**Hand-over after the visit to the houseware chain**

The customer wants right-handed household scissors for its kitchen and sewing shelves. One pair per home has to cut paper, card, cloth, string and herbs. The pairs they sell now chew cloth at the tips and leave marks on the fingers.

**Volume and price.** 500,000 pairs a year. They retail at about €6, so our works cost has to stay under €1.20, packing excluded.

**What they asked for**
- At least 70 mm of cutting edge, cutting cleanly right to the tips.
- A hard squeeze is 150 N. It must do no damage, and it must sever stiff cord that takes 400 N, if the user puts the cord deep in the jaws.
- Cotton cloth still cuts cleanly after 10,000 cuts.
- Comfortable through half an hour of cutting out patterns. The thumb needs an opening of at least 30 x 20 mm; three fingers side by side need 50 mm.
- Closing the scissors hard must not nip the hand.
- No more than 90 g, because sewing customers complain about heavy pairs.

**Fit.** The shut pair goes into the chain's standard card pocket, 240 x 90 x 13 mm inside.

**Surroundings.** Rinsed under the tap, wiped, and often put away damp. No rust. They touch food, so materials must suit the EU food-contact rules.

**Our side.** We are a general houseware and hand-tool firm. We have plastics moulding, including multi-material work, machining, presswork, heat treatment, grinding, polishing and an assembly line. Suppliers cover castings, forgings, springs, turned and headed parts, standard fasteners, plating, wood and printed packaging.

# The design

**What a 150 N squeeze has to do**

The cord sets the levers. If the thumb presses 78 mm behind the pivot, 150 N gives 150 x 78 = 11,700 N·mm, which is 400 N at 29 mm ahead of it. The edge therefore has to start well inside 29 mm. I start it at 15 mm along the blade and run it to the tip at 93 mm, which gives 78 mm of edge. The fingers press at about 82 mm, and their loop ends 120 mm behind the pivot. That makes 213 mm overall. At the tips the force ratio is only 78/93 = 0.84, which is enough for cloth and paper.

The pivot sees the hand force and the cutting force together. Work at the very heel, 16.5 mm from the pivot, gives 150 x 82 / 16.5 + 150, or about 900 N.

**Steel in front, plastic behind**

Loops cut from the same plate as the blades would be cheapest, but they put 150 N on the fingers through a 2 mm edge. Forged blades with thick bows cost a forging, a trim and more grinding, and €1.20 doesn't allow that. So each lever is a flat stamped blade with a tang, and a moulded handle round the tang.

The blades are stainless 420, which resists tap water and still hardens; I ask for about 52 HRC. Stainless 304 would not harden, and carbon steel would rust in a damp drawer. I choose 2 mm plate. The two blades then weigh about 47 g. At 3 mm, with the same bevel angle, they would gain about 17 g and take the pair past 90 g.

The neck of the finger tang is 7.3 mm wide and 57 mm from the finger force. Its stress is 150 x 57 / (2 x 7.3² / 6), or about 480 MPa, well below the yield of hardened 420 even if the plastic there helps with nothing.

A 15 degree bevel thins the blade, and a 58 degree facet forms the edge. The steel is 0.5 mm thick behind the facet at the tip and 0.9 mm at the heel, so the edge stays sturdy where the cord goes. The blank carries 0.7 mm of extra steel outside the finished edge, so that grinding removes the roll and break left by the die.

**Two handles in one plane**

The obvious handle sits on its own blade's side. In a 13 mm pocket that leaves 6.5 mm for each, and the thumb and finger forces run 6.5 mm apart. The hand then twists the blades with 150 x 6.5 = 975 N·mm at every squeeze. I centre both handles on the shear plane instead. Each can be 9 mm thick, the forces are in line, and the mould parts on one flat plane. The price is that a handle's nose eventually meets the back of the other blade. That happens at a little over 110 degrees, while the whole edge is in use from about 50.

Handles in one plane also need a defined place to meet. In line with the squeeze, some 75 mm from the pivot, a stop would carry little more than the squeeze itself, but it would close fully where the hand can get between. So a low horn on the thumb handle lands on a low pad on the finger handle at the noses, 30 mm from the pivot and out of the hand's reach. It takes 150 x 82 / 30, or 410 N. On 22 mm² that is about 19 MPa once the drafted faces have bedded together, which glass-filled PP bears. The contact plane passes through the pivot, so the faces meet without sliding. Shut, the edges overlap 1.3 mm at the tips. An error at the stop grows by 93/30 on its way there, so the horn can be only about 0.4 mm too tall before the tips fail to cross.

The handles are PP with 30% glass. I estimate up to 57 MPa in the finger loop when a palm pushes its outer side with 150 N, which unfilled PP would not survive. Glass-filled nylon would, but it costs more, and soft grades that bond to PP are easy to buy. Each tang has two 3.5 mm holes that the plastic flows through, and it forks round the front of the loop, where plastic alone would be thick enough to sink. On the finger side the inner point runs on to 79 mm, because the bar that the fingers press is only 5 to 6 mm deep.

For half an hour of pattern cutting I line both loops with TPE, moulded in as a second shot. It stands 1 mm proud of the handle on each face, so the hand bears on a crowned 11 mm band. A rib in the handle keys it.

**A joint without play that still turns**

Cloth folds between blades that stand apart. I bow each blade 1.5 mm toward the other, so that ahead of the pivot they touch only where the edges cross. I estimate 4 to 8 N there. No spring is needed.

A screw and nut would make the pivot adjustable, but it adds a thread and something to stop it loosening. A semi-tubular rivet costs less, and its tail can be rolled down until the action is right. The shank is 4.05 mm in 4.2 mm holes and solid through both blades: 900 N over 12.9 mm² is 70 MPa, about a third of the shear strength of brass. I use C260, which has no added lead and runs well against steel.

Behind the finger blade go a bought nylon washer, 4.3 x 7 x 1, which is where the joint slips, and an ISO 7089 M4 steel washer for the tail to roll on. The rivet's head copies that stack, with a 7 mm collar and a 9 mm rim. One PP cap therefore snaps onto either end, and one mould serves both.

**Making and joining**

At 500,000 a year, progressive stamping, belt hardening and grinding suit the blades. The bow is rolled in before hardening, then gauged and set true after grinding. The handles are moulded round finished blades located by the pivot hole, with 2 degrees of draft, and the liners follow. The rivet is cold headed.

At assembly the blades are laid face to face, the rivet goes in from the front, and the nylon and steel washers go on behind. The joint is oiled, the tail is rolled until the closing force is right, and the caps snap on. Each pair then cuts a test cloth.

**Against the brief**

- Edge: met, 78 mm against 70. The tips overlap by 1.3 mm; clean cutting there is to be tested.
- Cord at 400 N: met by the levers, before friction, over roughly the inner 13 mm of edge.
- Squeeze of 150 N: met in the steel and the rivet. The handles are to be tested. The outer rim of the finger loop has the least in reserve.
- 10,000 cuts: to be tested.
- Thumb opening: met, about 35 x 23 mm. Finger opening: met, 57 mm long. It is only about 16 to 18 mm wide, so thick fingers will find it tight.
- Comfort: not met for thick fingers, to be tested for the rest. The finger loop must be widened before release, by an amount to be tried on large hands; the pocket leaves 11.5 mm for this and for the shanks together, but the loop's outer rim will be strained more.
- Nipping: not met. The stop closes out of the hand's reach, and beside the loops the shanks stay about 3.5 to 4.5 mm apart when they shut gently, narrowing to 1.4 mm at the noses, but a hard squeeze springs them closer. How far they spring at 150 N has to be worked out, and before release the gap must be widened until it still leaves room for a fold of skin then, to be tried on hands. The model has neither change yet: it still has the narrow finger loop and the narrow gap.
- Mass: met, 78 g.
- Pocket: met, 213 x 78.5 x 11 mm.
- Rust and food contact: to be tested, on the chosen grades and with the unsealed joint.
- Works cost: not costed. The stamped blades, the rivet, the PP and the shared cap serve it.

I accept some weak spots. The finger tang's inner point is about seven times as long as it is wide, which is slender for a stamping, but a shorter one would leave the finger bar to the plastic. The forked blanks use only about half of the strip when they lie in one row. The caps have sloping catches rather than square ones, so that they strip from the mould. On the smallest washer that the standard allows, the rear cap can rock a little.

design.py (build123d, millimetres) builds the pieces and their assembly, and ends with product, the parts list, where each made piece names the folder of its shop programs. Its other words: bodies: what moves as one, the first standing still; joins: how the copies of a body hold; joints: a tree, each at 0 in the pose drawn; holds_by: the pair that keeps a setting, or hand, or load; stops: copies that meet at the end of a range; order: each copy with the way it comes from, and how far; show: about six seconds of the product at work; set: formed after fitting; yearly: how many are made in a year; spec: the ratings, loads, sizes and flows of such a product.

FILE: design.py
"""Right-handed household scissors, 21 cm, with soft-lined handles."""
from functools import cache
from math import radians, tan

from build123d import *


# Each lever has the pivot at its origin, its tip toward +x, its edge toward -y and its inner face on z = 0.

# Blades
BLADE_T = 2
# Modelled flat; the real ones are bowed slightly toward each other, so that the edges press together with 4 to 8 N where they cross
BOW_FROM, BOW_TO, BOW_FREE = 12, 90, 1.5  # drawn pressed straight, as they sit
EDGE_ANGLE, BEVEL_ANGLE = 58, 15
EDGE_LINE = [(15, -6.9), (96, -0.4)]  # the cutting edge
BEVEL_LINE = [(20, -9.4), (96, -1.9)]  # where the broad bevel would reach the inner face
RUNOUT_R = 1
# Blanks: x, y and radius of each corner. From the heel on, 0.7 of stock stands outside the edge, so that grinding takes off the die's roll and break
EDGE_SIDE = [(14, -7.15, 2), (15.5, -7.55, 2), (93, -1.35, 1.1)]
THUMB_BLADE = [*EDGE_SIDE, (93, 1.6, 1.5), (84, 3.1, 80), (48, 5.9, 1000), (-8, 7.9, 2), (-26.5, -4.8, 4)]
FINGER_BLADE = [*EDGE_SIDE, (93, 0.9, 1), (90, 2.5, 10), (83.5, 4.8, 8), (46, 7.2, 1000), (-10, 8.3, 2), (-25, -2, 4)]
# The tangs end in two blunt points round the front of the loops, where plastic alone would be thick enough to sink; it keys through their holes
THUMB_TANG = [(-71, -9.8, 1.7), (-55.3, -15, 8), (-55.7, -28, 1.7), (-43, -18, 30), (-16, -8.5, 5)]
# The finger tang's inner point runs on past the front of the loop, and backs the bar that the fingers press
FINGER_TANG = [(-79, 3.5, 1.6), (-79, 0.2, 1.6), (-50.5, -3, 7), (-50.7, -18, 1.7), (-39.5, -10.2, 20), (-14, -8.3, 5)]
THUMB_KEYS, FINGER_KEYS, KEY_D = [(-36, -11), (-48, -14.5)], [(-33, -5.5), (-43, -6)], 3.5
PIVOT_HOLE_D = 4.2

# Handles, glass-filled to bear a hand's full squeeze
SQUEEZE = 150  # N
HANDLE_T, DRAFT = 9, 2
HANDLE_R, NOSE_R = 2.2, 0.5
# Outlines, from the inner corner of the nose round the loop to its outer corner: a line, then tangent arcs
THUMB_HANDLE = [(-24.5, -2), (-52, -6), (-80.5, -9.5), (-95.5, -15.5), (-87.5, -49), (-62.5, -40), (-55.5, -31), (-42, -20.5), (-29, -16), (-12.5, -11)]
FINGER_HANDLE = [(-23, 0.5), (-50, 2.5), (-66.5, 3.5), (-102, 11), (-120, -1.5), (-112, -16.5), (-91.5, -26), (-66, -29), (-54.5, -24.5), (-49, -19), (-39, -13), (-28, -11.5), (-12.5, -10.5)]
# Closing stop, at the noses to keep clear of the hand: a horn on the thumb handle meets a pad on the finger handle, in a plane through the pivot
STOP_ARM, STOP_ANGLE = 30, 3.5
STOP_T, STOP_R = 4.5, 0.4
HORN = [(4, 0, 1), (-4, 0, 1), (-4, -3, 1), (4, -3, 1)]
PAD = [(6, 0, 1), (-5, 0, 1), (-5, -2.5, 1), (6, -2.5, 1)]

# Loops: pairs of points, on the opening and on the seam between liner and handle
THUMB_LOOP = [((-77.5, -16), (-77.5, -12.5)), ((-85, -18.5), (-87, -15.5)), ((-92.5, -24), (-95, -21)), ((-94.5, -31.5), (-99, -32)),
              ((-90.5, -39), (-92.5, -43)), ((-80.5, -41.5), (-80, -45.5)), ((-70.5, -36.5), (-68.5, -39.5)), ((-64, -29), (-61, -30.5)),
              ((-60.8, -22.5), (-57.5, -22.5)), ((-62, -17.5), (-59.5, -15.5)), ((-68.5, -15), (-68, -12))]
FINGER_LOOP = [((-85.5, -2), (-85.5, 0)), ((-70, -4), (-70.5, -1.5)), ((-64.5, -4.3), (-64.5, -1.6)), ((-57.7, -6), (-55.5, -3.5)), ((-55.5, -10.5), (-52, -10)),
               ((-58, -17), (-56, -20)), ((-67, -20.5), (-66, -24.5)), ((-81.5, -20), (-82, -24.5)), ((-100.5, -14), (-103, -18)),
               ((-110.5, -6.5), (-114.5, -8.5)), ((-111.5, 0.5), (-115, 3)), ((-107, 4), (-107.5, 7)), ((-98.5, 1.5), (-97.5, 3.5))]
LINER_T = 11
# Liner section: share of the way from opening to seam, and height
THROAT = [(0, 0), (0.04, 2), (0.14, 3.7), (0.3, 4.8), (0.46, 5.3), (0.64, LINER_T / 2)]
LIP = [(1, HANDLE_T / 2), (0.94, 5), (0.84, 5.35), (0.7, LINER_T / 2)]
# A rib under the liner keys it, and is deepest at the root of the bar that the hand presses. Its depth at each pair of points
THUMB_RIB = [1.5, 1.2, 0.9, 0.9, 0.9, 0.9, 0.7, 0.5, 0.8, 1.5, 1.5]
FINGER_RIB = [0.4, 0.5, 1.2, 1.7, 1.2, 0.7, 0.9, 0.9, 0.9, 0.9, 0.7, 0.6, 0.4]
SEAT = [(0, 0), (0.12, 2.5), (0.85, 2.9), (1, HANDLE_T / 2)]  # share of the way from the rib's crest to the seam, and height

# Pivot: a semi-tubular rivet, rolled down on a washer until the play is gone; the finger blade turns on a nylon washer under that
SHANK_D = PIVOT_HOLE_D - 0.15
WASHER_ID, RIM_D, RIM_T = 4.3, 9, 0.8  # washer ISO 7089 M4; the rivet's head has the same rim, for the caps
SLIP_D, SLIP_T = 7, 1  # the nylon washer, and the like collar under the head, leave room for the caps' lugs
RIM_Z = BLADE_T + SLIP_T
HOLLOW_D, FLARE_D, FLARE_H = 2.7, 5.7, 0.55
# Caps: lugs inside the skirt snap under a rim. Their 45 degree backs draw the cap home over a thick or thin rim, and let it strip off its core
CAP_D, CAP_R = 10.5, 1
CAP_Z = BLADE_T + 0.15  # clear of the blade
CAP_H, CAP_SIDE, CAP_WALL, CAP_DRAFT = LINER_T / 2 - CAP_Z, 2.4, 0.7, 1
LUGS, LUG_ARC, BARB, LEAD_H, LEDGE = 3, 30, 0.3, 0.45, 0.6
OPEN = 113  # the nose of a handle meets the back of the other blade


def wheel_path(line, angle):
    """What a wheel takes off that is set at angle along the line and swings away at the heel."""
    start, end = (Vector(point) for point in line)
    inward, rise = (end - start).normalized().rotate(Axis.Z, 90), BLADE_T + 1
    with BuildPart() as path:
        with BuildSketch(Plane(start, x_dir=inward, z_dir=end - start)) as wedge:
            Polygon((-RUNOUT_R, 0), (0, 0), (rise / tan(radians(angle)), rise), (-RUNOUT_R, rise), align=None)
        extrude(amount=(end - start).length)
        revolve(wedge.sketch, Axis(start - inward * RUNOUT_R, (0, 0, 1)), 180)
    return path.part


def rounded(corners):
    """A flat outline from its corners and their radii."""
    with BuildSketch() as sketch:
        with BuildLine():
            FilletPolyline([c[:2] for c in corners], radius=[c[2] for c in corners], close=True)
        make_face()
    return sketch.sketch


def ring(loop, share, z):
    """The flat face inside a closed curve round a loop at height z, that share of the way from the opening to the seam."""
    points = [Vector(opening) * (1 - share) + Vector(seam) * share + Vector(0, 0, z) for opening, seam in loop]
    with BuildLine() as line:
        Spline(points + points[:1], tangents=[(points[1] - points[-1]).normalized()] * 2, tangent_scalars=(1, 1))
    return Face(line.wire())


def seat(loop, rib):
    """The rings of the face on which the liner lies."""
    crest = [(Vector(seam) + (Vector(opening) - Vector(seam)).normalized() * depth, seam) for (opening, seam), depth in zip(loop, rib)]
    return [ring(crest, *point) for point in SEAT]


def blade(outline, keys):
    with BuildPart() as part:
        with BuildSketch():
            add(rounded(outline))
            Circle(PIVOT_HOLE_D / 2, mode=Mode.SUBTRACT)
            with Locations(keys):
                Circle(KEY_D / 2, mode=Mode.SUBTRACT)
        extrude(amount=BLADE_T)
        for line, angle in ((BEVEL_LINE, BEVEL_ANGLE), (EDGE_LINE, EDGE_ANGLE)):
            add(wheel_path(line, angle), mode=Mode.SUBTRACT)
    return part.part


def handle(outline, loop, rib, stop, stop_angle):
    """The solid handle, without the room that the tang takes."""
    with BuildPart() as part:
        with BuildSketch():
            with BuildLine():
                side = Line(outline[:2])
                for point in outline[2:]:
                    side = TangentArc(side @ 1, point, tangent=side % 1)
                nose = Line(outline[-1], outline[0])
            make_face()
        extrude(amount=HANDLE_T / 2)
        draft(part.faces().filter_by(Plane.XY, reverse=True), Plane.XY, DRAFT)
        fillet(part.edges().group_by(Axis.Z)[-1].sort_by_distance(nose @ 0.5)[1:], HANDLE_R)
        fillet(part.faces().sort_by_distance(nose @ 0.5)[0].edges().group_by(Axis.Z)[-1], NOSE_R)
        with BuildPart() as lug:
            extrude(Rot(0, 0, stop_angle) * Pos(-STOP_ARM, 0) * rounded(stop), STOP_T / 2, dir=(0, 0, 1))
            draft(lug.faces().filter_by(Plane.XY, reverse=True), Plane.XY, DRAFT)
            fillet(lug.edges().group_by(Axis.Z)[-1], STOP_R)
        loft(seat(loop, rib), ruled=True, mode=Mode.SUBTRACT)
        mirror(about=Plane.XY)
    return part.part


def liner(loop, rib):
    with BuildPart() as part:
        loft(seat(loop, rib), ruled=True)
        loft([ring(loop, *point) for point in LIP])
        loft([ring(loop, *point) for point in THROAT], mode=Mode.SUBTRACT)
        mirror(about=Plane.XY)
    return part.part


@cache
def make_thumb_blade():
    return blade(THUMB_BLADE + THUMB_TANG, THUMB_KEYS)


@cache
def make_finger_blade():
    return blade(FINGER_BLADE + FINGER_TANG, FINGER_KEYS)


def make_thumb_handle():
    return handle(THUMB_HANDLE, THUMB_LOOP, THUMB_RIB, HORN, STOP_ANGLE) - make_thumb_blade()


def make_finger_handle():
    return handle(FINGER_HANDLE, FINGER_LOOP, FINGER_RIB, PAD, -STOP_ANGLE) - make_finger_blade()


def make_thumb_liner():
    return liner(THUMB_LOOP, THUMB_RIB)


def make_finger_liner():
    return liner(FINGER_LOOP, FINGER_RIB)


def rivet_section(tail):
    """Half section, from the floor of the hollow round the given tail to the top of the head."""
    shank, collar, rim, top = SHANK_D / 2, SLIP_D / 2, RIM_D / 2, RIM_Z + RIM_T
    return [(0, -RIM_Z, 0), (HOLLOW_D / 2, -RIM_Z, 0.3), *tail, (shank, BLADE_T, 0.1),
            (collar, BLADE_T, 0.2), (collar, RIM_Z, 0.2), (rim, RIM_Z, 0), (rim, top, 0.3), (0, top, 0)]


def make_rivet():
    grip = -RIM_Z - RIM_T
    flare = [(HOLLOW_D / 2, grip - FLARE_H, 0.8), (FLARE_D / 2, grip - FLARE_H, 0.4), (FLARE_D / 2, grip, 0), (SHANK_D / 2, grip, 0.1)]
    with BuildPart() as part:
        with BuildSketch(Plane.XZ):
            add(rounded(rivet_section(flare)))
        revolve(axis=Axis.Z)
    return part.part


def make_washer(outside, thickness):
    with BuildPart() as part:
        with BuildSketch():
            Circle(outside / 2)
            Circle(WASHER_ID / 2, mode=Mode.SUBTRACT)
        extrude(amount=thickness)
    return part.part


def make_cap():
    rim, under, over = RIM_D / 2, RIM_Z - CAP_Z, RIM_Z + RIM_T - CAP_Z
    crest, back = rim - BARB, rim + CAP_WALL / 2
    shoulder = (CAP_D / 2 - CAP_SIDE * tan(radians(CAP_DRAFT)), CAP_SIDE)
    with BuildPart() as lug:
        with BuildSketch(Plane.XZ):
            Polygon((back, 0), (back, over + LEDGE), (rim - LEDGE, over + LEDGE), (rim - LEDGE, over), (rim, over),
                    (rim, under), (crest, under - BARB), (crest, LEAD_H), (CAP_D / 2 - CAP_WALL, 0), align=None)
        revolve(axis=Axis.Z, revolution_arc=LUG_ARC)
    with BuildPart() as part:
        with BuildSketch(Plane.XZ) as section:
            with BuildLine():
                Polyline((0, CAP_H), (0, 0), (CAP_D / 2, 0), shoulder)
                TangentArc((0, CAP_H), shoulder, tangent=(1, 0))
            make_face()
            fillet(section.vertices().sort_by_distance(shoulder)[0], CAP_R)
        revolve(axis=Axis.Z)
        offset(amount=-CAP_WALL, openings=part.faces().sort_by(Axis.Z)[0])
        with PolarLocations(0, LUGS):
            add(lug.part)
    return part.part


PIVOT = (0, 0, LINER_T / 2)
FRONT = Location(PIVOT, (0, 0, -90))
REAR = FRONT * Rot(180, 0, 0)

if __name__ == "__main__":
    cap = make_cap()
    assembly = Compound(children=[
        REAR * make_finger_blade(),  # Finger blade-1
        REAR * make_finger_handle(),  # Finger handle-1
        REAR * make_finger_liner(),  # Finger liner-1
        FRONT * make_thumb_blade(),  # Thumb blade-1
        FRONT * make_thumb_handle(),  # Thumb handle-1
        FRONT * make_thumb_liner(),  # Thumb liner-1
        FRONT * make_rivet(),  # Rivet-1
        REAR * Pos(0, 0, BLADE_T) * make_washer(SLIP_D, SLIP_T),  # Slip washer-1
        REAR * Pos(0, 0, RIM_Z) * make_washer(RIM_D, RIM_T),  # Washer-1
        FRONT * Pos(0, 0, CAP_Z) * cap,  # Cap-1
        REAR * Pos(0, 0, CAP_Z) * cap,  # Cap-2
    ])

UP, DOWN, BACK = [0, 0, 1], [0, 0, -1], [0, 1, 0]
product = {
    "name": "Household scissors, 21 cm",
    "yearly": 500000,
    "pieces": {
        "Thumb blade": {"folder": "thumb_blade", "material": "stainless steel 420", "finish": "stainless steel"},
        "Finger blade": {"folder": "finger_blade", "material": "stainless steel 420", "finish": "stainless steel"},
        "Thumb handle": {"folder": "thumb_handle", "material": "PP-GF30", "finish": "black plastic"},
        "Finger handle": {"folder": "finger_handle", "material": "PP-GF30", "finish": "black plastic"},
        "Thumb liner": {"folder": "thumb_liner", "material": "TPE", "finish": "#cc3335 plastic"},
        "Finger liner": {"folder": "finger_liner", "material": "TPE", "finish": "#cc3335 plastic"},
        "Rivet": {"folder": "rivet", "material": "brass C260", "finish": "brass", "set": True},
        "Cap": {"folder": "cap", "material": "PP", "finish": "black plastic"},
        "Washer": {"bought": "ISO7089 M4", "material": "stainless steel 304", "finish": "stainless steel"},
        "Slip washer": {"bought": "nylon washer M4, 4.3 x 7 x 1", "material": "PA6", "finish": "white plastic"},
    },
    "bodies": {
        "finger lever": ["Finger blade-1", "Finger handle-1", "Finger liner-1"],
        # The rivet goes with the blade under its head, as the nylon at its other end slips first
        "thumb lever": ["Thumb blade-1", "Thumb handle-1", "Thumb liner-1", "Rivet-1", "Slip washer-1", "Washer-1", "Cap-1", "Cap-2"],
    },
    "joins": [
        ["Thumb handle-1", "Thumb blade-1", "overmould"],
        ["Thumb liner-1", "Thumb handle-1", "overmould"],
        ["Finger handle-1", "Finger blade-1", "overmould"],
        ["Finger liner-1", "Finger handle-1", "overmould"],
        ["Rivet-1", "Washer-1", "stake"],
        ["Cap-1", "Rivet-1", "snap"],
        ["Cap-2", "Washer-1", "snap"],
    ],
    "joints": [{"name": "open", "type": "hinge", "on": "finger lever", "moves": "thumb lever", "at": PIVOT, "axis": UP, "range": [0, OPEN], "holds_by": ["Slip washer-1", "Finger blade-1"]}],
    "stops": [
        {"joint": "open", "at": 0, "between": ["Thumb handle-1", "Finger handle-1"]},
        {"joint": "open", "at": OPEN, "between": ["Thumb handle-1", "Finger blade-1"]},
    ],
    "order": [
        {"group": "finger lever", "steps": [{"put": ["Finger blade-1"]}, {"put": ["Finger handle-1"], "from": BACK, "travel": 60}, {"put": ["Finger liner-1"], "from": UP, "travel": 15}]},
        {"group": "thumb lever", "steps": [{"put": ["Thumb blade-1"]}, {"put": ["Thumb handle-1"], "from": BACK, "travel": 60}, {"put": ["Thumb liner-1"], "from": UP, "travel": 15}]},
        {"put": ["@finger lever"]},
        {"put": ["@thumb lever"], "from": UP, "travel": 20},
        {"put": ["Rivet-1"], "from": UP, "travel": 15},
        {"put": ["Slip washer-1"], "from": DOWN, "travel": 10},
        {"put": ["Washer-1"], "from": DOWN, "travel": 10},
        {"put": ["Cap-1"], "from": UP, "travel": 10},
        {"put": ["Cap-2"], "from": DOWN, "travel": 10},
    ],
    "show": [{"move": {"open": angle}, "seconds": seconds} for angle, seconds in ((60, 1.5), (0, 1.2), (35, 0.8), (0, 0.8), (35, 0.8), (0, 0.8))],
    "spec": {"size": [213, 78.5, LINER_T], "grams": 78, "loads": [
        {"on": "Thumb liner-1", "newtons": SQUEEZE, "way": [1, 0, 0], "at": [-16, 78, LINER_T / 2]},
        {"on": "Finger liner-1", "newtons": SQUEEZE, "way": [-1, 0, 0], "at": [2.5, 82, LINER_T / 2]},
    ]},
}
